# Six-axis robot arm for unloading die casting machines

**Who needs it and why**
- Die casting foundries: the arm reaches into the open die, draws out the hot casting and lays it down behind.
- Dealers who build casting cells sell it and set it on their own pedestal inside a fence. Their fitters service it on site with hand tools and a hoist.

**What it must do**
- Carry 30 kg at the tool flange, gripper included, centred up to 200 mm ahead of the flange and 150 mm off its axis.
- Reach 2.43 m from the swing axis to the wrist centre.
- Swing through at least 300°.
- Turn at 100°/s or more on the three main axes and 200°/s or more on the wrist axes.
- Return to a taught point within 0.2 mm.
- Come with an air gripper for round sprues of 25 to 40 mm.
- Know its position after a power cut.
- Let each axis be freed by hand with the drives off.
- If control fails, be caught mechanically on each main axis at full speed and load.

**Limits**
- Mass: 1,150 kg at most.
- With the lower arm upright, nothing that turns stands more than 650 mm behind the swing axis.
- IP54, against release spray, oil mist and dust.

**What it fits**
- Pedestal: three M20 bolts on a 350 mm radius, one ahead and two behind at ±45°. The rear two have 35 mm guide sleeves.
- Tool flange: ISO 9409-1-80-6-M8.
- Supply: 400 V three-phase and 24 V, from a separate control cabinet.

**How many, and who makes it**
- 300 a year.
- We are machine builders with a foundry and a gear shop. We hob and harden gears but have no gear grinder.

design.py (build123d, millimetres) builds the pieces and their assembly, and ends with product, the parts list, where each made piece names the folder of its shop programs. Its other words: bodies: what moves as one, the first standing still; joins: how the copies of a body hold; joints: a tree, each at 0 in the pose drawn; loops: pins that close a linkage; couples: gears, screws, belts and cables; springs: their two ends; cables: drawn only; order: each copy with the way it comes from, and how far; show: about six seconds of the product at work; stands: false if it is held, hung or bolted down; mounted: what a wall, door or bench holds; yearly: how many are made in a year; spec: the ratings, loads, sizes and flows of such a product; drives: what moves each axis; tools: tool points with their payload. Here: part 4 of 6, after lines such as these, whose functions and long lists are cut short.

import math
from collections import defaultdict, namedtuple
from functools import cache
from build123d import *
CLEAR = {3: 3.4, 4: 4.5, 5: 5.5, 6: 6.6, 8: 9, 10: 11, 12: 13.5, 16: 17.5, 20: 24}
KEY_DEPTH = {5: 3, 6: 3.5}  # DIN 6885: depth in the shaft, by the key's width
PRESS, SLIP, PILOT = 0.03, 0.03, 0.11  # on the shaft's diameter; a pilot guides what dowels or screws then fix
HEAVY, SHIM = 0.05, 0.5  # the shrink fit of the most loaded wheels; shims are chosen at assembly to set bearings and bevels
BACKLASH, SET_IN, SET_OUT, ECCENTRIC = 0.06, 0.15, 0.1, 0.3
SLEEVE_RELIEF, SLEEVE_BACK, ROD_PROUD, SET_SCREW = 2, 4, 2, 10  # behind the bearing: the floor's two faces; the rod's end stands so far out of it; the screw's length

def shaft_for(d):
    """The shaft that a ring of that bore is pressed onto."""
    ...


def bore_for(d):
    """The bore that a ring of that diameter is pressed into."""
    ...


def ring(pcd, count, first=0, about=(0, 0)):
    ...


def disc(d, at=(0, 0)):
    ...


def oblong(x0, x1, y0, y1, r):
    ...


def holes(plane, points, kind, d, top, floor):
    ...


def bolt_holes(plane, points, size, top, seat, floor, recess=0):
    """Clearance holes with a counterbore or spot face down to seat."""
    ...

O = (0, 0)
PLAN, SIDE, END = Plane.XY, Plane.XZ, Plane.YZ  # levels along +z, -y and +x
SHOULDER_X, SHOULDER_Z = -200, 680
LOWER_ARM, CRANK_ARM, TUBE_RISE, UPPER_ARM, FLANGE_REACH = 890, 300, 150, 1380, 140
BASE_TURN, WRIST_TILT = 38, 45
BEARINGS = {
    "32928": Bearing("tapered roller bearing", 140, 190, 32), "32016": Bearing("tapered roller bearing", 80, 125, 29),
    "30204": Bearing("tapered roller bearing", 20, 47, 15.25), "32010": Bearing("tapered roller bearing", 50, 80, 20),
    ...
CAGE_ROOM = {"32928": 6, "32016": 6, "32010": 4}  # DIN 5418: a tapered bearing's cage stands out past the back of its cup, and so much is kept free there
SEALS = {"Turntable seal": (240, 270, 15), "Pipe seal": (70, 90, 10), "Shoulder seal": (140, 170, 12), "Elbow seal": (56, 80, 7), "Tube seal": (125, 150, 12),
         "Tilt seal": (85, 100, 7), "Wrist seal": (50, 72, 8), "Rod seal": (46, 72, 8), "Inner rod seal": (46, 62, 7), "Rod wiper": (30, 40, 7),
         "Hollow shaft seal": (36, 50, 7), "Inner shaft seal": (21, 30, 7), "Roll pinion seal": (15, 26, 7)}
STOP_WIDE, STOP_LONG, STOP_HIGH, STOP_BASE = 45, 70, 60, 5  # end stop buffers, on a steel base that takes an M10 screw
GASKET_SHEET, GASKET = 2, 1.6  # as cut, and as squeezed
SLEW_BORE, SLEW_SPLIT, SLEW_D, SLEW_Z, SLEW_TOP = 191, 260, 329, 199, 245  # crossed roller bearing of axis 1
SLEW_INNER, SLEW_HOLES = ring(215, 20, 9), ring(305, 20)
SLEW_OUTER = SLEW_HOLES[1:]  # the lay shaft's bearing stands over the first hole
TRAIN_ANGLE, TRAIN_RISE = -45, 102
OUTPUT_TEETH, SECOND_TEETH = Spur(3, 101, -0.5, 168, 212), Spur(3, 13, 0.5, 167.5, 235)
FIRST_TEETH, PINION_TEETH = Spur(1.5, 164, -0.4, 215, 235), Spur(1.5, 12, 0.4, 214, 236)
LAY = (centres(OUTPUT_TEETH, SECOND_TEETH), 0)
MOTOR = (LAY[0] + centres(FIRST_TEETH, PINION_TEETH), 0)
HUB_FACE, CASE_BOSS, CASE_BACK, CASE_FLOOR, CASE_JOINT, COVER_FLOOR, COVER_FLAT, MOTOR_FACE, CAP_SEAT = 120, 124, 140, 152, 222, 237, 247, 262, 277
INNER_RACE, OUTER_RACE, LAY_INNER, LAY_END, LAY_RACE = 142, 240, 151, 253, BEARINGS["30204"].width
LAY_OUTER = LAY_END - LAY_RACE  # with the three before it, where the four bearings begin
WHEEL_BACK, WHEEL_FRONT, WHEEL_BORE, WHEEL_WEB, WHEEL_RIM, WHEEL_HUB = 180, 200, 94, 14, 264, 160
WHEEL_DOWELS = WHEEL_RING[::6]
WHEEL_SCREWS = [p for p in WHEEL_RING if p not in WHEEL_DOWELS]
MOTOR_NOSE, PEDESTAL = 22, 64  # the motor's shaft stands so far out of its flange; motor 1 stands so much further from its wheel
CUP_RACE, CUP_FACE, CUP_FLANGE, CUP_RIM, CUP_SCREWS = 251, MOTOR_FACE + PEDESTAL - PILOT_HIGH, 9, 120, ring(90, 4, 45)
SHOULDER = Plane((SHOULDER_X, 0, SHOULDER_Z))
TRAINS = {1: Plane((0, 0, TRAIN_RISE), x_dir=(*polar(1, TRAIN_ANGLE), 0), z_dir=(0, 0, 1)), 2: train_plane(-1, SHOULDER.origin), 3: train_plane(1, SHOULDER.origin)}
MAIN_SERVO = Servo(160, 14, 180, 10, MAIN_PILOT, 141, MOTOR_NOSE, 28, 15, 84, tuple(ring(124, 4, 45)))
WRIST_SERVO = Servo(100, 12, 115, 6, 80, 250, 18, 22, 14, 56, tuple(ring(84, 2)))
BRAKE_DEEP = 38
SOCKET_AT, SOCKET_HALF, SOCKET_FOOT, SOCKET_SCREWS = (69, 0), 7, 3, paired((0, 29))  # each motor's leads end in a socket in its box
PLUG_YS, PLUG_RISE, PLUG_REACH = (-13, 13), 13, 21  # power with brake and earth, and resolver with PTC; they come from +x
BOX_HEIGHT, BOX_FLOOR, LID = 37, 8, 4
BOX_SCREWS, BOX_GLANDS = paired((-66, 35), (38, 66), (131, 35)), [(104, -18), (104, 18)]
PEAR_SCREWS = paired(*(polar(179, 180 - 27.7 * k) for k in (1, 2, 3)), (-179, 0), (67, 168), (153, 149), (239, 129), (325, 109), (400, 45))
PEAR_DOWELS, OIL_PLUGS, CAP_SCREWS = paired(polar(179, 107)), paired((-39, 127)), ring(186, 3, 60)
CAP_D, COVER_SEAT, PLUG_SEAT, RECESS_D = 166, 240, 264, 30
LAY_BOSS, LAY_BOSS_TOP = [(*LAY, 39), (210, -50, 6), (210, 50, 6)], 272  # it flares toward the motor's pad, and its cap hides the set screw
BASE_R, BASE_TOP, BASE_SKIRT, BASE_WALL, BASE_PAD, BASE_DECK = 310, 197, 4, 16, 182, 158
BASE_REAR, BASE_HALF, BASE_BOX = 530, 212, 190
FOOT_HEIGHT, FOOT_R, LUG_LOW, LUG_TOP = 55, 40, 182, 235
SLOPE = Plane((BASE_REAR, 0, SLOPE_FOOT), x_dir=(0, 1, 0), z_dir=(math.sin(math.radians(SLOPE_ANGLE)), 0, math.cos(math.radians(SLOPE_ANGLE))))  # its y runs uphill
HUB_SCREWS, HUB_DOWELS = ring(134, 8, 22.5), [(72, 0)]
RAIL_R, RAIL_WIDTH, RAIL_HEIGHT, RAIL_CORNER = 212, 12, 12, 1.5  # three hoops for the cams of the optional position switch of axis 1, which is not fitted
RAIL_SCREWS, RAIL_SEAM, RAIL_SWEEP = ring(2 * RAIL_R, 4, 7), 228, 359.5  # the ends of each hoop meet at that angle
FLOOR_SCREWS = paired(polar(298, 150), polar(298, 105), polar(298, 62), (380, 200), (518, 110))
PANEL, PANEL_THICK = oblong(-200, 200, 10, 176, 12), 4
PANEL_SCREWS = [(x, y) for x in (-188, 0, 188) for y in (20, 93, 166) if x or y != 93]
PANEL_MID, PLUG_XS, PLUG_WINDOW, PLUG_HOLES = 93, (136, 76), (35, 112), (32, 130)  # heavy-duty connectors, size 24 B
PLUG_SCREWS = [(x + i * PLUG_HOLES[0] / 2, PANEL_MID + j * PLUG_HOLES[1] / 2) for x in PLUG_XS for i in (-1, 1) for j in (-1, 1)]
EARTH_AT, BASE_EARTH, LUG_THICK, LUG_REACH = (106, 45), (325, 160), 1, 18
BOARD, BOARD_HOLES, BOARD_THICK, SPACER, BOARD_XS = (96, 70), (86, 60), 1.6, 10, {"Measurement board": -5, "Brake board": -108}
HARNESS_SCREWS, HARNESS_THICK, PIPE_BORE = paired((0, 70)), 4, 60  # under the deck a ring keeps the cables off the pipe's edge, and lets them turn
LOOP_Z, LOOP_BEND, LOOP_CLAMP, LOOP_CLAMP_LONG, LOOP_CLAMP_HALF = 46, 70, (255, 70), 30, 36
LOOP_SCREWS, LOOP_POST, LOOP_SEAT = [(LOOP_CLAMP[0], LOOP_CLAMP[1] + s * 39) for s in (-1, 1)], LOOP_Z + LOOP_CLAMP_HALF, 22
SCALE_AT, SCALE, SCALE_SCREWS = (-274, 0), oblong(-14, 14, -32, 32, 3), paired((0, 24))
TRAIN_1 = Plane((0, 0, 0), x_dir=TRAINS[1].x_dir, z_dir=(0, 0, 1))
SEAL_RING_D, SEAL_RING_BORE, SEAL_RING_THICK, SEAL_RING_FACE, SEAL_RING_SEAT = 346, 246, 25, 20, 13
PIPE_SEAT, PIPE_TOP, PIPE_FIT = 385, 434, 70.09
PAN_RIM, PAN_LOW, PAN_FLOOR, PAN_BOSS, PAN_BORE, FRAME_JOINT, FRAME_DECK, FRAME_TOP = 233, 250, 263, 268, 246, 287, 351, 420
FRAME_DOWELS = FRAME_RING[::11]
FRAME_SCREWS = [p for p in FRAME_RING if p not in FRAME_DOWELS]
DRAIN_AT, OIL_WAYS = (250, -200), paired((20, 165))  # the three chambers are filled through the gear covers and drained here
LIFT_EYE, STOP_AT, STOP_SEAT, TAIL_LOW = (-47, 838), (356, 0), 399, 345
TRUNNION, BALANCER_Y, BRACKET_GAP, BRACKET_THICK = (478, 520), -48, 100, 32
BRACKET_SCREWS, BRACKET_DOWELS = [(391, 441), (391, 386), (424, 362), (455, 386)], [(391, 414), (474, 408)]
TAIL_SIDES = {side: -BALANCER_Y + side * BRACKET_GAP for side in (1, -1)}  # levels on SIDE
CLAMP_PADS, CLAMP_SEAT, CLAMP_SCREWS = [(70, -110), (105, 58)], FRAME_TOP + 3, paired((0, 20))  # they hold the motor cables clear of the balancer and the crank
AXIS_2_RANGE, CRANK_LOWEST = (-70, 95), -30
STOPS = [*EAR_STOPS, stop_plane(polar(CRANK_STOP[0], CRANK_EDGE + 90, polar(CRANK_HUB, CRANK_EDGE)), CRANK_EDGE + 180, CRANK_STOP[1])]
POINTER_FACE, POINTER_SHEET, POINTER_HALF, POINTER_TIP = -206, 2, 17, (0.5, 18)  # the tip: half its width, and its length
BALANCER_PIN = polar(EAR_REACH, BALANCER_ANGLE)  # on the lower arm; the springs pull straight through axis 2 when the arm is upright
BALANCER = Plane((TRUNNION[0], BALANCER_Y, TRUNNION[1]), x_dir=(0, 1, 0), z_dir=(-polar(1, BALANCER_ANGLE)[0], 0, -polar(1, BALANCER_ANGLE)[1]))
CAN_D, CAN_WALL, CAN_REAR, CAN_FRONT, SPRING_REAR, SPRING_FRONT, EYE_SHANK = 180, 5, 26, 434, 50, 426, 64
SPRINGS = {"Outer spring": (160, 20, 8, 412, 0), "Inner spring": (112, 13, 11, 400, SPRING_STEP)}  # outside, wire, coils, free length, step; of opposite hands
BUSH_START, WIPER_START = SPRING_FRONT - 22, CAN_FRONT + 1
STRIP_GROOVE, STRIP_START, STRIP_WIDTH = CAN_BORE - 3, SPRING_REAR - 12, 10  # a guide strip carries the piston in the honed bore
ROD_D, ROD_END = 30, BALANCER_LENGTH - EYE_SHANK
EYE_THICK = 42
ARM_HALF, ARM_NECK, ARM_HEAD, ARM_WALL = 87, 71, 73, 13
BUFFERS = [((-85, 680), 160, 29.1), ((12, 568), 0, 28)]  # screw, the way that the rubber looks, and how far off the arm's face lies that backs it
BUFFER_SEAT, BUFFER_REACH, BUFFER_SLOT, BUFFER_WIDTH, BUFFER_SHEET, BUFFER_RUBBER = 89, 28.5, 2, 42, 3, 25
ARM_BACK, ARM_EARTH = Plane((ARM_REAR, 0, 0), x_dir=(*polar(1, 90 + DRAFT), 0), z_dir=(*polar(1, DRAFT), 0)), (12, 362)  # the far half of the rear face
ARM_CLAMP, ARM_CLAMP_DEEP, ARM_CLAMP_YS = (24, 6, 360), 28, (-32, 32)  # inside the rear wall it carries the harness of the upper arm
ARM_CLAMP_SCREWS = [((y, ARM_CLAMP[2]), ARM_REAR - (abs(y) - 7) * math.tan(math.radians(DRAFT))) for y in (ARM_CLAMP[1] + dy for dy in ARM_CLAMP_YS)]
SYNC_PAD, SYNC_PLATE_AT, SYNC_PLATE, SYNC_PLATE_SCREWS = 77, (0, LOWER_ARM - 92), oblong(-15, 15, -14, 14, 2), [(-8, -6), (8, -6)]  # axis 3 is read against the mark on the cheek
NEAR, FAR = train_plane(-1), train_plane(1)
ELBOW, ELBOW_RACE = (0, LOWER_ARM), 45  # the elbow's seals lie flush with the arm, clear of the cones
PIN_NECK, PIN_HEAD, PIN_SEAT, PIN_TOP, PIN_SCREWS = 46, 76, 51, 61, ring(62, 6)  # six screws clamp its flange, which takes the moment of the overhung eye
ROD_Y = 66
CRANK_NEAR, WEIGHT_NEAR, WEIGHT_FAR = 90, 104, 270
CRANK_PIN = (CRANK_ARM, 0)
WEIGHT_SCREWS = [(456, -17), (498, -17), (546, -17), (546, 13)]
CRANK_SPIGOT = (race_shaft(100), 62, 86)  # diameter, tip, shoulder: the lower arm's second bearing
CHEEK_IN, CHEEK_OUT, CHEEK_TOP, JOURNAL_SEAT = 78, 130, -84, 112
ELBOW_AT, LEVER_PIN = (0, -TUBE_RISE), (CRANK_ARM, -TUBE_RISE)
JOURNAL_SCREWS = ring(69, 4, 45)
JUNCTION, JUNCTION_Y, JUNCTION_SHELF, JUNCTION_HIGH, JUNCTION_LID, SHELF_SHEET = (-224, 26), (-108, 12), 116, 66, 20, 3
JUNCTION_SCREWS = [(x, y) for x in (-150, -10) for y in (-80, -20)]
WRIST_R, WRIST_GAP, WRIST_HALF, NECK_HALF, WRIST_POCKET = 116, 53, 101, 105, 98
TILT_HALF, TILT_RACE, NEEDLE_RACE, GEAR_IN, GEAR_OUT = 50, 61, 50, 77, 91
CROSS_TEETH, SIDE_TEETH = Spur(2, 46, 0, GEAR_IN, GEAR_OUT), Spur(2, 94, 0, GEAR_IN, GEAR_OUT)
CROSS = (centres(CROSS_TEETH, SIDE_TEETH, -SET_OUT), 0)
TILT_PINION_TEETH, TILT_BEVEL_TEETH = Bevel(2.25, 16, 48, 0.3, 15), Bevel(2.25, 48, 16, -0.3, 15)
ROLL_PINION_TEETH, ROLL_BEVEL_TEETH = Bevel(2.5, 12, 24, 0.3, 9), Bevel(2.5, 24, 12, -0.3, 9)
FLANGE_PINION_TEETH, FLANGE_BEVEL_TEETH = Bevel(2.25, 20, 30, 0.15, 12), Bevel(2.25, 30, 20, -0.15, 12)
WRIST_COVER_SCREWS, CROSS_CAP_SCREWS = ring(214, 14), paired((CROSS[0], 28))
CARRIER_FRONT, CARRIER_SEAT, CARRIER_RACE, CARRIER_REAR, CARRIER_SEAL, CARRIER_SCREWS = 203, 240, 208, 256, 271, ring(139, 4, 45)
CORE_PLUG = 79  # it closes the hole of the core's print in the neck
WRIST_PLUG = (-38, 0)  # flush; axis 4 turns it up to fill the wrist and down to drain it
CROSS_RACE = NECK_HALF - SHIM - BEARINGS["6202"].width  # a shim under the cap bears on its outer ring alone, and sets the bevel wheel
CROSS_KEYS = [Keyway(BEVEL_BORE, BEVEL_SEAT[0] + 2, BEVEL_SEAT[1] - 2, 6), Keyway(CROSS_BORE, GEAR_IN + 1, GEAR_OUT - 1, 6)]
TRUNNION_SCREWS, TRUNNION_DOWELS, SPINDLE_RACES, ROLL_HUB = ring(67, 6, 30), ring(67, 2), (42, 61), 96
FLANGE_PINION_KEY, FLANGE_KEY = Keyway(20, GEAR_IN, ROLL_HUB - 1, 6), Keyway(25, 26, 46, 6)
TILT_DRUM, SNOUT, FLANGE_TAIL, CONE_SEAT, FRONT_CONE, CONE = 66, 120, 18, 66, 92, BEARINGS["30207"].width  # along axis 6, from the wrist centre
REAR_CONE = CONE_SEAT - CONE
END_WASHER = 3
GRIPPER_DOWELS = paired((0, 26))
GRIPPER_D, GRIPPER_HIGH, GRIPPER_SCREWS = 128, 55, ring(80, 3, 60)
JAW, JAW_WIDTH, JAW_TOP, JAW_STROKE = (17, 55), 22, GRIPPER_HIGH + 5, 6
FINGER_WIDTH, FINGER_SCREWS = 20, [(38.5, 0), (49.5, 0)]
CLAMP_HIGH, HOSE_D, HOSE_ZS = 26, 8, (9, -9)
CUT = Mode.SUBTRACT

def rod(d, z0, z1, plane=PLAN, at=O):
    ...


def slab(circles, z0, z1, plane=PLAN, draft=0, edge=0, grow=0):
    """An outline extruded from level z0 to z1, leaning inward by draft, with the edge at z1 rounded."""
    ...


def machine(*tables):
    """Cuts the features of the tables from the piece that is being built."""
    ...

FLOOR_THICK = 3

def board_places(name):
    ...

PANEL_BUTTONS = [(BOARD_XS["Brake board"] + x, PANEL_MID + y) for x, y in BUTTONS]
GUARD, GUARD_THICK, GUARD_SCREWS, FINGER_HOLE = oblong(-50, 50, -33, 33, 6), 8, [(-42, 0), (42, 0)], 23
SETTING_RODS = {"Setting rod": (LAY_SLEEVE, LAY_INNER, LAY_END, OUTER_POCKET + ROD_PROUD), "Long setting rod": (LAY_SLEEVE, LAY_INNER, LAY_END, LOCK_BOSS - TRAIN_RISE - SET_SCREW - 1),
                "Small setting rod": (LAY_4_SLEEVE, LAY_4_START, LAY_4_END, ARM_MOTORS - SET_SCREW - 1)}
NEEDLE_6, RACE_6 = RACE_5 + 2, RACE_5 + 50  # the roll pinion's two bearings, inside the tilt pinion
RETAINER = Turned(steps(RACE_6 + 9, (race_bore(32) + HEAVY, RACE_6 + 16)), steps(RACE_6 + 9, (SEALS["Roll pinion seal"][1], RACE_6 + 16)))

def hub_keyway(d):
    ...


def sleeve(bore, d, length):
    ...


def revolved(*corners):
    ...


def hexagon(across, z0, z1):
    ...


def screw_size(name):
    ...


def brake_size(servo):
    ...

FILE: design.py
@cache
def make_brake(servo, turning):
    """Spring-applied brake: the disc, keyed and pressed on the shaft, and the magnet with its armature round it, pressed into the motor."""
    r, rim, bore = servo.shaft / 2, shaft_for(brake_size(servo)) / 2, bore_for(servo.shaft) / 2
    if not turning:
        return revolved((r + 7, 0), (rim - 0.8, 0), (rim, 0.8), (rim, BRAKE_DEEP), (26, BRAKE_DEEP), (26, 35), (r + 1, 35), (r + 1, 21), (r + 7, 21), (r + 7, 9.2), (rim - 7, 9.2), (rim - 7, 3.8), (r + 7, 3.8))
    with BuildPart() as part:
        add(revolved((bore, 0), (r + 6, 0), (r + 6, 4), (rim - 8, 4), (rim - 8, 9), (r + 6, 9), (r + 6, 20), (bore, 20)))
        add(hub_keyway(servo.shaft), mode=CUT)
    return part.part


@cache
def make_resolver(turning):
    """Size 21, brushless."""
    return sleeve(bore_for(12), 33, 16) if turning else sleeve(33.4, 52 + PRESS, 18)


@cache
def make_connector():
    """Bulkhead housing, insert and hood; the controller's cable leaves it downhill."""
    w, length = 21.5, 60
    with BuildPart() as part:
        add(slab(oblong(-w, w, -length - 10, length + 10, 4), 0, 4))
        add(slab(oblong(-w, w, -length, length, 5), 4, 27))
        add(slab(oblong(-w + 1, w - 1, -length + 1, length - 1, 6), 27, 78, draft=3, edge=6))
        add(slab(oblong(-16, 16, -54, 54, 3), -16, 0))
        add([rod(24, length - 8, length + 14, SIDE, (0, 52)), *(slab(oblong(-w - 3, w + 3, y - 8, y + 8, 2), 12, 36) for y in (-36, 36))])
        add([rod(CLEAR[4], -1, 5, at=(i * PLUG_HOLES[0] / 2, j * PLUG_HOLES[1] / 2)) for i in (-1, 1) for j in (-1, 1)], mode=CUT)
    return part.part


@cache
def make_earth_lug():
    with BuildPart() as part:
        add(slab(oblong(-4.5, 4.5, -4.5, 10, 4), 0, LUG_THICK))
        add(rod(5, -LUG_REACH, -8, SIDE, (0, 2.8)))
        add([rod(4.3, -1, LUG_THICK + 1), rod(3.6, -LUG_REACH - 1, -10, SIDE, (0, 2.8))], mode=CUT)
    return part.part


@cache
def make_spacer():
    """Hexagon spacer M3, male and female."""
    with BuildPart() as part:
        add([hexagon(5.5, -SPACER, 0), rod(3, 0, PANEL_THICK)])
        add(rod(3, -SPACER, 7 - SPACER), mode=CUT)
    return part.part


def jaw_block(x0, x1, play):
    half = JAW_WIDTH / 2 + play
    return [slab(oblong(x0, x1, -half, half, 0), GRIPPER_HIGH - 8, JAW_TOP), slab(oblong(x0, x1, -half - 3, half + 3, 0), GRIPPER_HIGH - 14 - play, GRIPPER_HIGH - 8 + play)]


def make_gripper():
    with BuildPart() as part:
        add(slab(disc(GRIPPER_D), 0, GRIPPER_HIGH, edge=2))
        for k in range(3):
            add([block.moved(Rot(0, 0, 120 * k)) for block in jaw_block(JAW[0] - JAW_STROKE, JAW[1] + JAW_STROKE, 0.02)], mode=CUT)
        machine(holes(PLAN, GRIPPER_SCREWS, "tap", 8, 0, 16), holes(PLAN, GRIPPER_DOWELS, "ream", 8, 0, 11))
    return part.part


@cache
def make_gripper_jaw():
    with BuildPart() as part:
        add(jaw_block(*JAW, 0))
        machine(holes(PLAN, FINGER_SCREWS, "tap", 6, JAW_TOP, JAW_TOP - 11))
    return part.part


def make_hose_clamp():
    with BuildPart() as part:
        add(slab(oblong(-15, 15, -40, 40, 3), 0, CLAMP_HIGH, edge=2))
        add([rod(HOSE_D + 0.4, -16, 16, END, (y, CLAMP_HIGH / 2)) for y in HOSE_ZS] + [rod(CLEAR[5], 0, CLAMP_HIGH, at=(0, y)) for _, y in CROSS_CAP_SCREWS], mode=CUT)
    return part.part

JUNCTION_OUTLINE = oblong(*JUNCTION, *JUNCTION_Y, 8)
JUNCTION_GLANDS = [(Plane((JUNCTION[0], y, 26), z_dir=(-1, 0, 0))) for y in (-76, -36)] + [Plane((x, JUNCTION_Y[0], z), z_dir=(0, -1, 0)) for x, z in ((-188, 20), (-188, 48))] + [Plane((JUNCTION[1], y, 40), z_dir=(1, 0, 0)) for y in (-84, -54)]


JUNCTION_CORNERS = [(x, y) for x in (JUNCTION[0] + 8, JUNCTION[1] - 8) for y in (JUNCTION_Y[0] + 8, JUNCTION_Y[1] - 8)]
VALVE, VALVE_HIGH, VALVE_SCREWS = (-140, -30), 44, [(-110, -56), (-60, -68)]


def make_valve():
    with BuildPart() as part:
        add(slab(oblong(*VALVE, -94, -26, 3), 0, VALVE_HIGH, edge=1))
        add([rod(CLEAR[4], 0, VALVE_HIGH, at=at) for at in VALVE_SCREWS], mode=CUT)
    return part.part


def make_junction_box():
    """Die-cast enclosure for the user's lines and the gripper's valve, which blows off into it."""
    with BuildPart() as part:
        add(slab(JUNCTION_OUTLINE, 0, JUNCTION_HIGH))
        add(slab(JUNCTION_OUTLINE, 8, JUNCTION_HIGH, grow=-4), mode=CUT)
        add([rod(13, JUNCTION_HIGH - 14, JUNCTION_HIGH, at=at) for at in JUNCTION_CORNERS])
        add([rod(20, -5, 1, plane) for plane in JUNCTION_GLANDS] + [rod(d, 0, 8, at=at) for d, points in ((5, JUNCTION_SCREWS), (4, VALVE_SCREWS)) for at in points], mode=CUT)
        add([rod(5, JUNCTION_HIGH - 14, JUNCTION_HIGH, at=at) for at in JUNCTION_CORNERS], mode=CUT)
    return part.part


def make_junction_lid():
    with BuildPart() as part:
        add(slab(JUNCTION_OUTLINE, 0, JUNCTION_LID, draft=2, edge=3))
        add(slab(JUNCTION_OUTLINE, 0, JUNCTION_LID - 4, grow=-4), mode=CUT)
        add([rod(13, 0, JUNCTION_LID - 3, at=at) for at in JUNCTION_CORNERS])
        machine(bolt_holes(PLAN, JUNCTION_CORNERS, 5, JUNCTION_LID + 1, JUNCTION_LID - 5, -1, 9.5))
    return part.part


# ---------------------------------------------------------------- where the copies stand, and how they go together

places, bodies, joins, home = defaultdict(list), defaultdict(list), [], {}
groups, joints, couples, loops, drives = [], [], [], [], []


def on(plane, at=O, level=0, way=1, turn=0):
    """A place at a level of a plane, with its z along the normal or against it."""
    return (plane.location if isinstance(plane, Plane) else plane) * Pos(*at, level) * Rot(0, 0, turn) * Rot(180 * (way < 0), 0, 0)


def point(place, x=0, y=0, z=0):
    return [round(v, 3) for v in (place * Pos(x, y, z)).position]


def normal(place, way=1):
    return [round(way * v, 6) for v in place.z_axis.direction]


def put(name, place, body, *pressed_into):
    """Adds a copy of a piece to a body, and gives the copy's name."""
    places[name].append(place)
    copy = f"{name}-{len(places[name])}"
    home[copy] = place
    bodies[body].append(copy)
    joins.extend([copy, other, "press"] for other in pressed_into)
    return copy


def fit(copies, way=0, travel=0):
    """A step of the order; way is a direction, or 1 or -1 along the first copy's z."""
    copies = [copies] if isinstance(copies, str) else list(copies)
    if not way:
        return {"put": copies}
    return {"put": copies, "from": normal(home[copies[0]], way) if way in (1, -1) else list(way), "travel": travel}


def aside(name, *steps):
    """A group that is built on the bench."""
    groups.append({"group": name, "steps": list(steps)})
    return "@" + name


def screws(name, plane, points, level, way, body, deep=0):
    """The step that drives a pattern of screws; their heads look toward way."""
    return fit([put(name, on(plane, at, level, way), body) for at in points], 1, screw_size(name)[1] + deep + 10)


def dowels(name, plane, points, level, way, body, pressed_into, deep=0):
    """The step that drives dowels in from way; level is where their far end stops."""
    return fit([put(name, on(plane, at, level, way), body, pressed_into) for at in points], 1, int(name.split("x")[-1]) + deep + 10)


def key_in(shaft, key, body):
    seat = on(home[shaft] * END.location, (0, key.z0), key.d / 2 - KEY_DEPTH[key.width])
    return fit(put(f"Key {key.width}x{key.width}x{key.z1 - key.z0:.0f}", seat, body, shaft), 1, 20)


def bearing(name, place, shaft, housing):
    """Both rings of a bearing; shaft and housing are (body, copy)."""
    return [put(f"Bearing {name} inner", place, *shaft), put(f"Bearing {name} outer", place, *housing)]


def shim(size, place, level, body, way, travel):
    """The step that lays a shim between level and level + SHIM."""
    return fit(put(f"Shim {size}", on(place, O, level), body), way, travel)


def lid(name, gasket, place, points, level, body):
    """The steps that shut a box with its gasket, lid and screws."""
    return [fit(put(gasket, on(place, O, level), body), 1, 20), fit(put(name, on(place, O, level + GASKET), body), 1, 20), screws("Button screw M5x12", place, points, level + GASKET + LID, 1, body)]


def hinge(name, parent, child, place, **more):
    joints.append({"name": name, "type": "hinge", "on": parent, "moves": child, "at": point(place), "axis": normal(place), **more})


def geared(body, parent, place, driver, teeth, mate, between):
    """A body that turns on a hinge of its own, in mesh with the wheel of the joint driver."""
    hinge(body, parent, body, place)
    couples.append({"follows": body, "drive": driver, "ratio": -mate / teeth, "between": between})


def meshed(wheel, turn, pinion, toward):
    """How far a pinion is turned to mesh with a wheel that is turned by turn; it lies at the angle toward."""
    pitch = 360 / pinion.teeth
    angle = toward + 180 + ((toward - turn) * wheel.teeth / 360 + 0.5) * pitch
    return (angle + pitch / 2) % pitch - pitch / 2


def glands(plane, points, body):
    return fit([put("Cable gland", on(plane, at, 0, -1), body) for at in points], 1, 20)


motors = {}


def servo_motor(axis, place, parent, pinion_name, pinion_place):
    """A motor with its brake, resolver and pinion; gives the steps that mount it, and the pinion."""
    servo, size, body = (MAIN_SERVO, "Main", f"rotor {axis}") if axis <= 3 else (WRIST_SERVO, "Wrist", f"rotor {axis}")
    motors[axis] = housing, rotor = put(f"{size} motor", place, parent), put(f"{size} motor rotor", place, body)
    brake_place = on(place, O, servo.length - BRAKE_DEEP)
    brake = [put(f"{size} brake", brake_place, parent, housing), put(f"{size} brake disc", brake_place, body, rotor)]
    resolver = [put("Resolver stator", on(place, O, servo.length - 3), parent, brake[0]), put("Resolver rotor", on(place, O, servo.length - 2.5), body, rotor)]
    pinion = put(pinion_name, pinion_place, body, rotor)
    steps = [fit(motors[axis]), fit(brake, 1, 70), fit(resolver, 1, 30), fit(pinion, -1, 45)]
    if axis == 1:
        cup = on(place, O, -MOTOR_FACE - PEDESTAL)
        steps += [fit(bearing("6205", on(cup, O, CUP_RACE), (body, pinion), (parent,)), -1, 60), fit(put("Pinion cup", cup, parent), -1, 120), screws("Screw M6x20", cup, CUP_SCREWS, CUP_FACE - CUP_FLANGE, -1, parent)]
    group = aside(f"motor {axis}", *steps)
    return [fit(group, normal(place), 130), screws("Screw M10x30" if axis <= 3 else "Screw M6x20", place, ring(servo.pcd, 4, 45), servo.thick, 1, parent)], pinion


def motor_socket(place, at, turn, body):
    """The steps that fix a motor's socket, with its two plugs, on the floor of its box."""
    seat = on(place, at, BOX_FLOOR, turn=turn)
    return [fit([put("Motor socket", seat, body), *(put("Motor plug", on(seat, (0, y)), body) for y in PLUG_YS)], 1, 60), screws("Screw M4x10", seat, SOCKET_SCREWS, SOCKET_FOOT, 1, body, 45)]


def earth_screw(place, body, screw):
    """The steps that fix an earth lug on a face; its barrel looks toward the place's y."""
    return [fit(put("Toothed washer", place, body), 1, 20), fit(put("Earth lug", on(place, O, LUG_THICK), body), 1, 20), screws(screw, place, [O], 2 * LUG_THICK, 1, body)]


def lay_bearings(name, sleeve_name, rod_name, place, shaft, body):
    """A lay shaft's bearings in their sleeves; shaft is (body, copy). Gives the steps before the shaft goes in, those after it, and the one that locks the rod once the case is shut."""
    (size, start, end, top), ends = SETTING_RODS[rod_name], []
    for level, way in ((start, 1), (end, -1)):
        cup = put(sleeve_name, on(place, (0, ECCENTRIC), level, way, 180 * (way < 0)), body)
        race = bearing(name, on(place, O, level, way), shaft, (body, cup))
        ends.append(fit(aside(cup.lower(), fit(cup), fit(race, 1, 30)), normal(place), 90))
    lock = put(f"Set screw M{size.screw}x{SET_SCREW}", on(place, (0, ECCENTRIC), top + SET_SCREW), body)
    return ends[:1], [fit(put(rod_name, place, body), 1, 120), ends[1]], fit(lock, 1, 30)


def terminal_box(place):
    return [fit(put("Terminal box", place, "frame"), 1, 40), screws("Screw M5x16", place, MAIN_SERVO.rear, BOX_FLOOR, 1, "frame", BOX_HEIGHT), glands(place, BOX_GLANDS, "frame"), *motor_socket(place, SOCKET_AT, 0, "frame"),
            *lid("Terminal lid", "Terminal gasket", place, BOX_SCREWS, BOX_HEIGHT, "frame")]


def main_train(axis, driver, wheel):
    """Lay shaft and motor of axis 1, 2 or 3; gives the lay group, the steps for its bearings and their lock, and the steps for the motor and for its box."""
    train, body = TRAINS[axis], f"lay shaft {axis}"
    place = on(train, LAY)
    shaft = put("Lay shaft", place, body)
    first = put("First wheel", place, body, shaft)
    group = aside(body, fit(shaft), fit(first, 1, 50), shim("20x28", place, LAY_OUTER - SHIM, body, 1, 25))
    races = lay_bearings("30204", "Eccentric sleeve", "Long setting rod" if axis == 1 else "Setting rod", place, (body, shaft), "frame")
    geared(body, "frame", on(place, O, SECOND_TEETH.z0), driver, SECOND_TEETH.teeth, OUTPUT_TEETH.teeth * (-1 if axis == 1 else 1), [shaft, wheel])
    face = on(train, MOTOR, MOTOR_FACE + PEDESTAL, turn=-TRAIN_ANGLE) if axis == 1 else on(train, MOTOR, MOTOR_FACE)
    mount, pinion = servo_motor(axis, face, "frame", "Long motor pinion" if axis == 1 else "Motor pinion", on(train, MOTOR, turn=meshed(FIRST_TEETH, 0, PINION_TEETH, 0)))
    geared(f"rotor {axis}", "frame", face, body, PINION_TEETH.teeth, FIRST_TEETH.teeth, [pinion, first])
    return group, races, mount, terminal_box(on(face, O, MAIN_SERVO.length))


def rod_end(place, eye, holder):
    """The bearing, pin, washer and seals of a rod's eye; eye and holder are (body, copy). Gives the steps that fill the eye, and those that pin it."""
    pin = put("Rod pin", place, *holder)
    race = bearing("22207", on(place, O, -12), (holder[0], pin), eye)
    filled = [fit(race, -1, 45), fit(put("Inner rod seal", on(place, O, 20, -1), *eye), -1, 20)]
    return filled, [fit(pin, 1, 80), screws("Screw M8x25", place, PIN_SCREWS, PIN_TOP, 1, holder[0]), fit(put("Pin washer", place, holder[0]), -1, 20), screws("Countersunk screw M10x25", place, [O], -EYE_THICK / 2, -1, holder[0]),
                               fit(put("Rod seal", on(place, O, -20), *eye), -1, 20)]


UP, DOWN, NEARSIDE, FARSIDE, AHEAD, BEHIND = (0, 0, 1), (0, 0, -1), (0, -1, 0), (0, 1, 0), (-1, 0, 0), (1, 0, 0)
WORLD, BASE, AXIS_2 = Location(), Rot(0, 0, BASE_TURN), SHOULDER.location
AXIS_4 = AXIS_2 * Pos(0, 0, LOWER_ARM + TUBE_RISE)
WRIST = AXIS_4 * Pos(-UPPER_ARM, 0, 0)
AXIS_6 = WRIST * Rot(0, WRIST_TILT - 90, 0)
SHOULDER_SIDE, ARM_SIDE, WRIST_SIDE, TILT_SIDE = (place * SIDE.location for place in (AXIS_2, AXIS_4, WRIST, AXIS_6))
ARM_END, WRIST_END, CONNECTORS = AXIS_4 * END.location, WRIST * END.location, BASE * SLOPE.location

hinge("axis 1", "base", "frame", on(WORLD, O, SLEW_Z), range=[BASE_TURN - 165, BASE_TURN + 165])
hinge("axis 2", "frame", "lower arm", SHOULDER_SIDE, range=list(AXIS_2_RANGE), after={"axis 3": 40})
# Axis 3 is the angle between the two arms. The upper arm rises 30 degrees over level at most, where the crank meets its end stop: the last of this range needs axis 2 leant forward.
hinge("axis 3", "lower arm", "upper arm", on(SHOULDER_SIDE, ELBOW), range=[-60, 65], after={"axis 2": 35})
hinge("axis 4", "upper arm", "tube", ARM_END, range=[-200, 200])  # built free to turn on, so the controller alone limits it
hinge("axis 5", "tube", "tilt body", WRIST_SIDE, range=[WRIST_TILT - 120, WRIST_TILT + 120])
hinge("axis 6", "tilt body", "flange", on(AXIS_6, O, FRONT_CONE), range=[-400, 400])


def build_base():
    """Gives the steps before and after the gearbox is lowered onto it."""
    base, scale = put("Base", BASE, "base"), on(BASE, SCALE_AT, LUG_TOP)
    rails = [fit(put("Cam rail", on(BASE, O, BASE_TOP + k * RAIL_HEIGHT), "base"), 1, 60) for k in range(3)]
    before = [fit(base), *rails, screws("Screw M5x45", BASE, RAIL_SCREWS, BASE_TOP + 3 * RAIL_HEIGHT, 1, "base"),
              fit(put("Sync scale", scale, "base"), 1, 20), screws("Button screw M5x12", scale, SCALE_SCREWS, POINTER_SHEET, 1, "base")]
    outside = GASKET + PANEL_THICK
    panel = [fit(put("Connector plate", on(CONNECTORS, O, GASKET), "base")), fit([put("Connector", on(CONNECTORS, (x, PANEL_MID), outside), "base") for x in PLUG_XS], 1, 30),
             screws("Screw M4x8", CONNECTORS, PLUG_SCREWS, outside + 4, 1, "base")]
    guard = on(CONNECTORS, (BOARD_XS["Brake board"], PANEL_MID), outside)
    panel += [fit([put("Button boot", on(CONNECTORS, at, outside), "base", panel[0]["put"][0]) for at in PANEL_BUTTONS], 1, 15),
              fit(put("Button guard", guard, "base"), 1, 15), screws("Countersunk screw M4x12", guard, GUARD_SCREWS, GUARD_THICK, 1, "base"),
              *earth_screw(on(CONNECTORS, EARTH_AT, GASKET, -1, 180), "base", "Screw M4x6")]
    holder = put("Harness plate", on(BASE, O, BASE_DECK - HARNESS_THICK), "base")
    guide = aside("harness plate", fit(holder), fit(put("Guide ring", on(BASE, O, BASE_DECK), "base", holder), 1, 20))
    under = GASKET - SPACER - BOARD_THICK
    for (name, x), way in zip(BOARD_XS.items(), (-1, 1)):  # the measurement board's parts look inward, the brake board's buttons outward
        panel += [fit([put("Spacer", on(CONNECTORS, at, GASKET), "base") for at in board_places(name)], -1, 15),
                  fit(put(name, on(CONNECTORS, (x, PANEL_MID), under + BOARD_THICK * (way < 0), way), "base"), -way, 30), screws("Screw M3x6", CONNECTORS, board_places(name), under, -1, "base")]
    after = [screws("Screw M16x50", BASE, HUB_SCREWS, BASE_DECK + 1, -1, "base"), dowels("Dowel 12x40", BASE, HUB_DOWELS, BASE_PAD + 17, -1, "base", base),
             fit(guide, DOWN, 170), screws("Screw M6x12", BASE, HARNESS_SCREWS, BASE_DECK - HARNESS_THICK, -1, "base"),
             fit(put("Loop clamp", on(BASE, LOOP_CLAMP, LOOP_Z), "base"), -1, 100), screws("Screw M8x80", BASE, LOOP_SCREWS, LOOP_SEAT, -1, "base", 20),
             *earth_screw(on(BASE, BASE_EARTH, BASE_BOX - BASE_WALL, -1, 90), "base", "Screw M4x10"),
             fit(put("Connector gasket", CONNECTORS, "base"), 1, 20), fit(aside("connector plate", *panel), normal(CONNECTORS), 60), screws("Screw M6x16", CONNECTORS, PANEL_SCREWS, outside, 1, "base"),
             fit(put("Floor plate", on(BASE, O, BASE_SKIRT - FLOOR_THICK), "base"), -1, 20), screws("Countersunk screw M4x12", BASE, FLOOR_SCREWS, BASE_SKIRT - FLOOR_THICK, -1, "base")]
    return before, after


def build_axis_1(frame):
    """Gives the gearbox as a group, and the steps for motor 1."""
    pan, hub = put("Frame bottom", WORLD, "frame"), put("Hub", WORLD, "base")
    wheel = put("Output wheel", on(TRAINS[1]), "base")
    lay, (lower, upper, lock), motor, box = main_train(1, "axis 1", wheel)
    slewing = [put(f"Slewing bearing {name}", on(TRAIN_1, O, SLEW_Z), body) for name, body in (("inner", "base"), ("outer", "frame"))]
    under = on(TRAIN_1, O, SLEW_Z - SEAL_RING_FACE)
    seal_ring = put("Seal ring", under, "frame")
    sealed = aside("seal ring", fit(seal_ring), fit(put("Turntable seal", on(under, O, 4), "frame", seal_ring), 1, 25))
    bottom = aside("frame bottom", fit(pan), *lower, fit(slewing, -1, 50), fit(hub, -1, 140), screws("Screw M12x60", TRAIN_1, SLEW_INNER, SLEW_TOP, 1, "base", 40),
                   fit(sealed, DOWN, 50), screws("Screw M12x70", under, SLEW_OUTER, SEAL_RING_SEAT, -1, "frame", SEAL_RING_SEAT), fit(wheel, 1, 50),
                   dowels("Dowel 12x40", TRAINS[1], WHEEL_DOWELS, WHEEL_BACK - 21, 1, "base", hub), screws("Screw M12x40", TRAINS[1], WHEEL_SCREWS, WHEEL_FRONT, 1, "base"),
                   fit(put("Oil plug", on(WORLD, DRAIN_AT, PAN_LOW + 2, -1), "frame"), 1, 25), fit(lay, UP, 90), *upper)
    pin = put("Stop pin", on(WORLD, STOP_AT, TAIL_LOW), "frame")
    pipe = put("Cable pipe", WORLD, "frame", frame)
    gearbox = aside("gearbox", fit(frame), fit(pipe, -1, 160), fit(put("Cable bung", on(WORLD, O, PIPE_TOP), "frame", pipe), 1, 20),
                    dowels("Dowel 10x30", WORLD, FRAME_DOWELS, FRAME_JOINT + 15, -1, "frame", frame), fit(bottom, DOWN, 150),
                    screws("Screw M10x45", WORLD, FRAME_SCREWS, PAN_LOW + 11, -1, "frame", 11), fit(put("Pipe seal", on(WORLD, O, BASE_PAD - 8), "base", hub), -1, 25),
                    fit(pin, -1, 60), screws("Screw M10x30", WORLD, [STOP_AT], STOP_SEAT, 1, "frame", 50),
                    *(step for name, plane in zip(("End stop", "End stop", "Crank stop"), STOPS)
                      for step in (fit(put(name, plane.location, "frame"), 1, 20), screws("Screw M10x16", plane, [O], STOP_BASE, 1, "frame", STOP_HIGH))),
                    *(step for at in CLAMP_PADS for step in (fit(put("Deck clamp", on(WORLD, at, CLAMP_SEAT), "frame"), 1, 30), screws("Screw M5x25", on(WORLD, at, CLAMP_SEAT), CLAMP_SCREWS, 17, 1, "frame", 11))))
    return gearbox, [lock, *motor], box


def build_gear_case(axis, frame, body, link, driver):
    """The steps that fill and close the gear case of axis 2 or 3, and those for its motor's box."""
    train = on(TRAINS[axis])
    shaft, wheel, cover = put("Output shaft", train, body), put("Output wheel", train, body), put("Gear cover", train, "frame")
    lay, (inner, outer, lock), motor, box = main_train(axis, driver, wheel)
    closed = aside(f"gear cover {axis}", fit(cover), fit(bearing("32016", on(train, O, OUTER_RACE), (body, shaft), ("frame", cover)), -1, 60))
    return [fit(put("Shoulder seal", on(train, O, INNER_RACE - CAGE_ROOM["32928"] - SEALS["Shoulder seal"][2]), "frame", frame), 1, 110), fit(bearing("32928", on(train, O, INNER_RACE), (body, shaft), ("frame", frame)), 1, 100),
            *inner, fit(aside(f"output shaft {axis}", fit(shaft), fit(put("Shaft cap", on(train, O, OUTER_RACE + 28, -1), body, shaft), -1, 20)), normal(train), 130), fit(wheel, 1, 110), dowels("Dowel 12x90", train, WHEEL_DOWELS, HUB_FACE - 16, 1, body, link, 30),
            screws("Screw M12x100", train, WHEEL_SCREWS, WHEEL_FRONT, 1, body, 20), fit(lay, normal(train), 90), *outer, shim("80x100", train, OUTER_RACE - SHIM, body, 1, 40),
            dowels("Dowel 10x30", train, PEAR_DOWELS, CASE_JOINT - 15, 1, "frame", frame), fit(closed, normal(train), 70), screws("Screw M8x35", train, PEAR_SCREWS, COVER_SEAT, 1, "frame"),
            lock, fit(put("Lay cap", on(train, LAY, LAY_BOSS_TOP, -1), "frame", cover), -1, 20), fit(put("Hub cap", train, "frame", cover), 1, 25), screws("Button screw M6x10", train, CAP_SCREWS, CAP_SEAT + 4, 1, "frame"),
            *(fit(put("Vent plug" if point(train, *at)[2] > SHOULDER_Z else "Oil plug", on(train, at, PLUG_SEAT), "frame"), 1, 25) for at in OIL_PLUGS), *motor], box


def build_balancer(arm, frame):
    """Gives the steps that pin it to the lower arm, and those that hang it in the frame."""
    place, out = BALANCER.location, normal(BALANCER.location)
    head, can, end = (put(name, place, "balancer") for name in ("Can head", "Can", "Can end"))
    joins.extend([[can, head, "weld"], [can, end, "weld"]])
    piston = aside("piston", fit(put("Piston rod", place, "piston")), fit(put("Piston", place, "piston"), -1, 30), screws("Screw M16x40", place, [O], SPRING_REAR - 14, -1, "piston"),
                   {**fit(put("Guide strip", on(place, O, STRIP_START), "piston")), "in_place": "wound"})
    at_arm = on(SHOULDER_SIDE, BALANCER_PIN, -BALANCER_Y)
    eye = put("Rod eye", Plane(at_arm.position, x_dir=BALANCER.z_dir, z_dir=FARSIDE).location, "piston")
    race, pinned = rod_end(at_arm, ("piston", eye), ("lower arm", arm))
    across = place * END.location
    unit = aside("balancer", fit(aside("can", fit(can), fit(head, -1, 30))), fit(piston, out, 420), *(fit(put(name, on(place, O, SPRING_REAR + sizes[-1]), "balancer"), 1, 480) for name, sizes in SPRINGS.items()),
                 fit(end, 1, 120), fit(put("Rod bush", on(place, O, BUSH_START), "balancer", end), 1, 120), fit(put("Rod wiper", on(place, O, WIPER_START), "balancer", end), 1, 90),
                 fit(put("Stud", on(place, O, ROD_END + 17), "piston"), 1, 45), fit(eye, out, 30), *race,
                 *(fit(put("Trunnion bush", on(across, O, 64 * s, s), "balancer", head), 1, 40) for s in (1, -1)))
    hung = []
    for side, level in TAIL_SIDES.items():
        bracket = put("Balancer bracket", on(SIDE, O, level + side * BRACKET_THICK / 2), "frame")
        hung += [fit(bracket, side, 30), dowels("Dowel 10x40", SIDE, BRACKET_DOWELS, level - 15 * side, side, "frame", frame),
                 screws("Screw M12x40", SIDE, BRACKET_SCREWS, level + 24 * side, side, "frame"), fit(put("Trunnion pin", on(SIDE, TRUNNION, -BALANCER_Y, side), "frame", bracket), 1, 85)]
    hung.append(fit(put("Can cap", on(place, O, -72), "balancer", head), -1, 30))
    hinge("balancer", "frame", "balancer", on(SIDE, TRUNNION, -BALANCER_Y))
    joints.append({"name": "piston", "type": "slide", "on": "balancer", "moves": "piston", "at": point(place, z=SPRING_REAR), "axis": out})
    loops.append({"between": ["piston", "lower arm"], "at": point(at_arm), "axis": normal(at_arm)})
    return [fit(unit, normal(place, -1), 120), *pinned], hung

def build_arm_system(frame, housing):
    """Lower arm, balancer, crank and tie rod; gives their group, the steps that fill the gear cases and hang the balancer, and the steps that hang the upper arm."""
    arm, crank = put("Lower arm", AXIS_2, "lower arm"), put("Crank", AXIS_2, "crank")
    rod = put("Tie rod", AXIS_2 * Pos(CRANK_ARM, ROD_Y, 0), "tie rod")
    low, high = on(SHOULDER_SIDE, CRANK_PIN, -ROD_Y, -1), on(ARM_SIDE, LEVER_PIN, -ROD_Y, -1)
    (low_race, low_pin), (high_race, high_pin) = rod_end(low, ("tie rod", rod), ("crank", crank)), rod_end(high, ("tie rod", rod), ("upper arm", housing))
    weight = [fit(put("Counterweight", AXIS_2, "crank"), FARSIDE, 40), screws("Screw M12x40", SHOULDER_SIDE, WEIGHT_SCREWS, -CRANK_NEAR - 13, 1, "crank")]
    floating = bearing("6020", on(AXIS_2 * FAR.location, O, CRANK_SPIGOT[1]), ("crank", crank), ("lower arm",))
    bar = aside("parallel bar", fit(crank), fit(floating, -1, 40), *weight, fit(aside("tie rod", fit(rod), *low_race, *high_race), NEARSIDE, 30), *low_pin)
    balancer, hung = build_balancer(arm, frame)
    scale = on(SHOULDER_SIDE, SYNC_PLATE_AT, SYNC_PAD)
    steps = [fit(arm), fit(put("Window grommet", AXIS_2, "lower arm", arm), BEHIND, 30), fit(put("Arm clamp", AXIS_2 * Pos(ARM_CLAMP), "lower arm"), DOWN, 500),
             *(screws("Countersunk screw M6x30", AXIS_2 * END.location, [at], level, 1, "lower arm") for at, level in ARM_CLAMP_SCREWS),
             *earth_screw(on(AXIS_2 * ARM_BACK.location, ARM_EARTH, turn=180), "lower arm", "Screw M4x10"),
             fit(put("Sync plate", scale, "lower arm"), 1, 20), screws("Button screw M5x12", scale, SYNC_PLATE_SCREWS, POINTER_SHEET, 1, "lower arm")]
    journals = []
    for s in (1, -1):
        elbow = on(SHOULDER_SIDE, ELBOW, 0, s)
        journal = put("Elbow journal", elbow, "upper arm")
        steps += [fit(bearing("32010", on(elbow, O, ELBOW_RACE), ("upper arm", journal), ("lower arm", arm)), 1, 40), shim("50x56", elbow, ELBOW_RACE + 20, "upper arm", 1, 20),
                  fit(put("Elbow seal", on(elbow, O, ARM_HEAD - SEALS["Elbow seal"][2]), "lower arm", arm), 1, 20)]
        journals += [fit(journal, 1, 100), screws("Screw M6x20", elbow, JOURNAL_SCREWS, JOURNAL_SEAT + 8, 1, "upper arm", 12),
                     fit(put("Flush plug", on(elbow, O, JOURNAL_SEAT + 8), "upper arm"), 1, 30), fit(put("Elbow cap", elbow, "upper arm", housing), 1, 20)]
    for k, (at, angle, reach) in enumerate(BUFFERS):
        place = AXIS_2 * Pos(at[0], 0, at[1]) * Rot(0, -angle, 0) * Pos(reach - BUFFER_REACH, 0, 0)
        bracket, pad = put("Buffer bracket", place, "lower arm"), put("Buffer pad", on(place * END.location, O, BUFFER_REACH + BUFFER_SHEET), "lower arm")
        joins.append([pad, bracket, "glue"])
        steps += [fit(aside(f"buffer {k + 1}", fit(bracket), fit(pad, 1, 20)), normal(home[pad]), 70),
                  *(screws("Screw M10x16", SHOULDER_SIDE, [at], s * (BUFFER_SEAT + BUFFER_SHEET), s, "lower arm") for s in (1, -1))]
    hinge("crank", "frame", "crank", on(TRAINS[3], O, INNER_RACE))
    hinge("tie rod", "upper arm", "tie rod", high)
    loops.append({"between": ["tie rod", "crank"], "at": point(low), "axis": normal(low)})
    case_2, box_2 = build_gear_case(2, frame, "lower arm", arm, "axis 2")
    case_3, box_3 = build_gear_case(3, frame, "crank", crank, "crank")
    return aside("arm system", *steps, *balancer, fit(bar, FARSIDE, 50)), [*case_2, *case_3, *box_2, *box_3, *hung], [*journals, *high_pin]


def build_wrist():
    """Gives the wrist as a group, its housing, and the turns of its two input pinions."""
    housing, tilt = put("Wrist housing", WRIST, "tube"), put("Tilt body", AXIS_6, "tilt body")
    place = on(AXIS_6, turn=90)
    flange = put("Tool flange", place, "flange")
    crown = put("Flange bevel wheel", place, "flange", flange)
    front, rear = (bearing("30207", on(AXIS_6, O, level), ("flange", flange), ("tilt body", tilt)) for level in (FRONT_CONE, REAR_CONE))
    hand = aside("tilt body", fit(tilt), fit(front, 1, 40), fit(put("Wrist seal", on(AXIS_6, O, SNOUT, -1), "tilt body", tilt), -1, 20),
                 fit(aside("tool flange", fit(flange), shim("25x35", AXIS_6, REAR_CONE, "flange", -1, 40), key_in(flange, FLANGE_KEY, "flange")), normal(AXIS_6), 110), fit(rear, -1, 140), fit(crown, -1, 125),
                 fit(put("End washer", on(AXIS_6, O, FLANGE_TAIL - END_WASHER), "flange"), -1, 90), screws("Screw M8x20", AXIS_6, [O], FLANGE_TAIL - END_WASHER, -1, "flange", 70),
                 fit(put("End cap", on(AXIS_6, O, -53), "tilt body", tilt), -1, 30))

    # The spur gears of axis 5 lie in the near cheek, those of axis 6 in the far one.
    cheeks, trunnions = {5: WRIST_SIDE, 6: on(WRIST_SIDE, way=-1)}, {5: TILT_SIDE, 6: on(TILT_SIDE, way=-1)}
    wheel_turns = {5: 90 - WRIST_TILT, 6: WRIST_TILT - 180}
    near, far = (put("Trunnion", trunnions[axis], "tilt body") for axis in (5, 6))
    spindle_place = on(cheeks[6], turn=wheel_turns[6])
    spindle = put("Flange pinion", spindle_place, "flange pinion")
    wheels = {5: put("Tilt wheel", trunnions[5], "tilt body"), 6: put("Roll wheel", spindle_place, "roll wheel")}
    geared("flange pinion", "tilt body", on(spindle_place, O, TILT_HALF), "axis 6", FLANGE_PINION_TEETH.teeth, FLANGE_BEVEL_TEETH.teeth, [spindle, crown])
    # The roll wheel is keyed and shrunk onto the flange pinion, and carried by it
    hinge("roll wheel", "tube", "roll wheel", on(spindle_place, O, GEAR_IN))
    loops.append({"between": ["roll wheel", "flange pinion"], "at": point(spindle_place, 10, 0, GEAR_IN + 3), "axis": normal(spindle_place)})
    races = [fit(bearing("32004", on(spindle_place, O, level), ("flange pinion", spindle), ("tilt body", far)), way, 45) for level, way in zip(SPINDLE_RACES, (-1, 1))]
    # Each trunnion takes its ball bearing on the bench, pressed by the inner ring; a tube on the outer ring then presses both into the cheek.
    tilt_races = {axis: fit(bearing("61817", on(cheeks[axis], O, TILT_RACE), ("tilt body", trunnion), ("tube", housing)), -1, 45) for axis, trunnion in ((5, near), (6, far))}
    near_unit = aside("near trunnion", fit(near), tilt_races[5])
    # The end screw clamps both cones on a spacer, whose length alone sets their preload.
    far_unit = aside("far trunnion", fit(far), tilt_races[6], races[0], fit(aside("flange pinion", fit(spindle), shim("20x28", spindle_place, SPINDLE_RACES[0] - SHIM, "flange pinion", 1, 60)), NEARSIDE, 70),
                     fit(put("Cone spacer", on(spindle_place, O, SPINDLE_RACES[0] + BEARINGS["32004"].width), "flange pinion"), 1, 50), races[1])

    steps, covers, shafts, bevels, pinions, turns = [fit(housing)], [], {}, {}, {}, {}
    for axis, name, pair, driver in ((5, "Tilt", (TILT_PINION_TEETH, TILT_BEVEL_TEETH), "axis 5"), (6, "Roll", (ROLL_PINION_TEETH, ROLL_BEVEL_TEETH), "roll wheel")):
        cheek, body, input_body = cheeks[axis], f"cross shaft {axis}", f"input pinion {axis}"
        turn = meshed(SIDE_TEETH, wheel_turns[axis], CROSS_TEETH, 0)
        place = on(cheek, CROSS, turn=turn)
        shaft = put("Cross shaft", place, body)
        spur, bevels[axis] = put("Cross pinion", place, body, shaft), put(f"{name} bevel wheel", place, body, shaft)
        turns[axis] = 180 * (axis == 5) - turn * pair[1].teeth / pair[0].teeth
        pinions[axis] = put(f"{name} pinion", on(WRIST_END, O, CROSS[0], turn=turns[axis]), input_body)
        geared(body, "tube", on(place, O, TILT_HALF), driver, CROSS_TEETH.teeth, SIDE_TEETH.teeth, [spur, wheels[axis]])
        geared(input_body, "tube", on(WRIST_END, O, CARRIER_RACE), body, pair[0].teeth, pair[1].teeth, [pinions[axis], bevels[axis]])
        # The needle bearing's inner piece is its cage of needles, which stays in the cup
        steps += [fit(put("Tilt seal", on(cheek, O, TILT_RACE - 7), "tube", housing), 1, 60),
                  fit(bearing("HK2820", on(place, O, NEEDLE_RACE), (body,), ("tube", housing)), 1, 65), {"put": [spur], "path": [[-100, 0, 0], normal(cheek, 40)]}]
        shafts[axis] = fit(aside(body, fit(shaft), *(key_in(shaft, key, body) for key in CROSS_KEYS)), normal(cheek), 95)
        covers += [fit(bearing("6202", on(place, O, CROSS_RACE), (body, shaft), ("tube", housing)), 1, 25), shim("28x35", on(cheek, CROSS), NECK_HALF - SHIM, "tube", 1, 15)]
        clamp = [fit(put("Hose clamp", on(cheek, CROSS, NECK_HALF + LID), "tube"), 1, 15)] if axis == 5 else []
        covers += [fit(put("Cross cap", on(cheek, O, NECK_HALF), "tube"), 1, 15), *clamp,
                   screws("Screw M5x40" if clamp else "Screw M5x16", cheek, CROSS_CAP_SCREWS, NECK_HALF + LID + CLAMP_HIGH * len(clamp), 1, "tube"), fit(put("Wrist cover", cheek, "tube"), 1, 20),
                   screws("Screw M6x14", cheek, WRIST_COVER_SCREWS[1:], WRIST_HALF + 6, 1, "tube"), fit(put("Flush plug", on(cheek, WRIST_PLUG, WRIST_HALF + 15), "tube"), 1, 20)]

    carrier, hollow = put("Pinion carrier", WRIST_END, "tube"), ("input pinion 5", pinions[5])
    solid, along_6 = ("input pinion 6", pinions[6]), on(WRIST_END, O, CROSS[0])
    retainer = put("Retaining ring", along_6, *hollow)
    outer = aside("tilt pinion", fit(pinions[5]), shim("50x62", WRIST_END, CARRIER_RACE - SHIM, hollow[0], 1, 120), fit(bearing("NKI17", on(along_6, O, NEEDLE_6), solid, hollow), 1, 120))
    inputs = aside("pinion carrier", fit(carrier), *(fit(bearing(name, on(WRIST_END, O, level), hollow, ("tube", carrier)), -1, 80) for name, level in (("61910", CARRIER_REAR), ("6010", CARRIER_RACE))),
                   fit(outer, AHEAD, 130), fit(put("Wrist seal", on(WRIST_END, O, CARRIER_SEAL + 8, -1), "tube", carrier), -1, 60))
    # Each cross shaft is pressed into its bevel wheel while the neck is open: a fork holds, clocks and backs the wheel through its mouth, and the pocket's floor backs the spur pinion.
    # The roll pinion is held by its stem until the carrier has gone over it; then a rod through the core's hole backs it while its rear bearing goes on. The meshes are seen through that hole.
    steps += [fit(bevels[6], BEHIND, 220), shafts[6], fit(bevels[5], BEHIND, 220), {**fit(pinions[6], BEHIND, 160), "aside": {bevels[5]: [0, -5.8, 0]}}, shafts[5],
              fit(inputs, BEHIND, 160), screws("Screw M5x16", WRIST_END, CARRIER_SCREWS, CARRIER_SEAT + 8, 1, "tube", 35),
              shim("15x21", along_6, RACE_6 - SHIM, solid[0], 1, 70), fit(bearing("6002", on(along_6, O, RACE_6), solid, hollow), 1, 70), fit(retainer, 1, 60),
              fit(put("Roll pinion seal", on(along_6, O, RETAINER.outside[-1][1], -1), hollow[0], retainer), -1, 60),
              fit(put("Core plug", on(WRIST_END, O, CORE_PLUG, -1), "tube", housing), 1, 20),
              fit(hand, AHEAD, 200), fit(near_unit, NEARSIDE, 70), fit(wheels[5], 1, 40), dowels("Dowel 8x50", trunnions[5], TRUNNION_DOWELS, TILT_HALF - 10, 1, "tilt body", tilt),
              screws("Screw M8x50", trunnions[5], TRUNNION_SCREWS, GEAR_OUT, 1, "tilt body"), fit(far_unit, FARSIDE, 95), dowels("Dowel 8x28", trunnions[6], TRUNNION_DOWELS, TILT_HALF - 10, 1, "tilt body", tilt, 30),
              screws("Screw M8x30", trunnions[6], TRUNNION_SCREWS, GEAR_IN - 9, 1, "tilt body", 30), shim("20x28", spindle_place, SPINDLE_RACES[1] + 15, "flange pinion", 1, 30),
              key_in(spindle, FLANGE_PINION_KEY, "flange pinion"), fit(wheels[6], 1, 40),
              fit(put("End washer", on(spindle_place, O, ROLL_HUB), "flange pinion"), 1, 20), screws("Screw M8x16", spindle_place, [O], ROLL_HUB + END_WASHER, 1, "flange pinion"), *covers]
    return aside("wrist", *steps), housing, turns
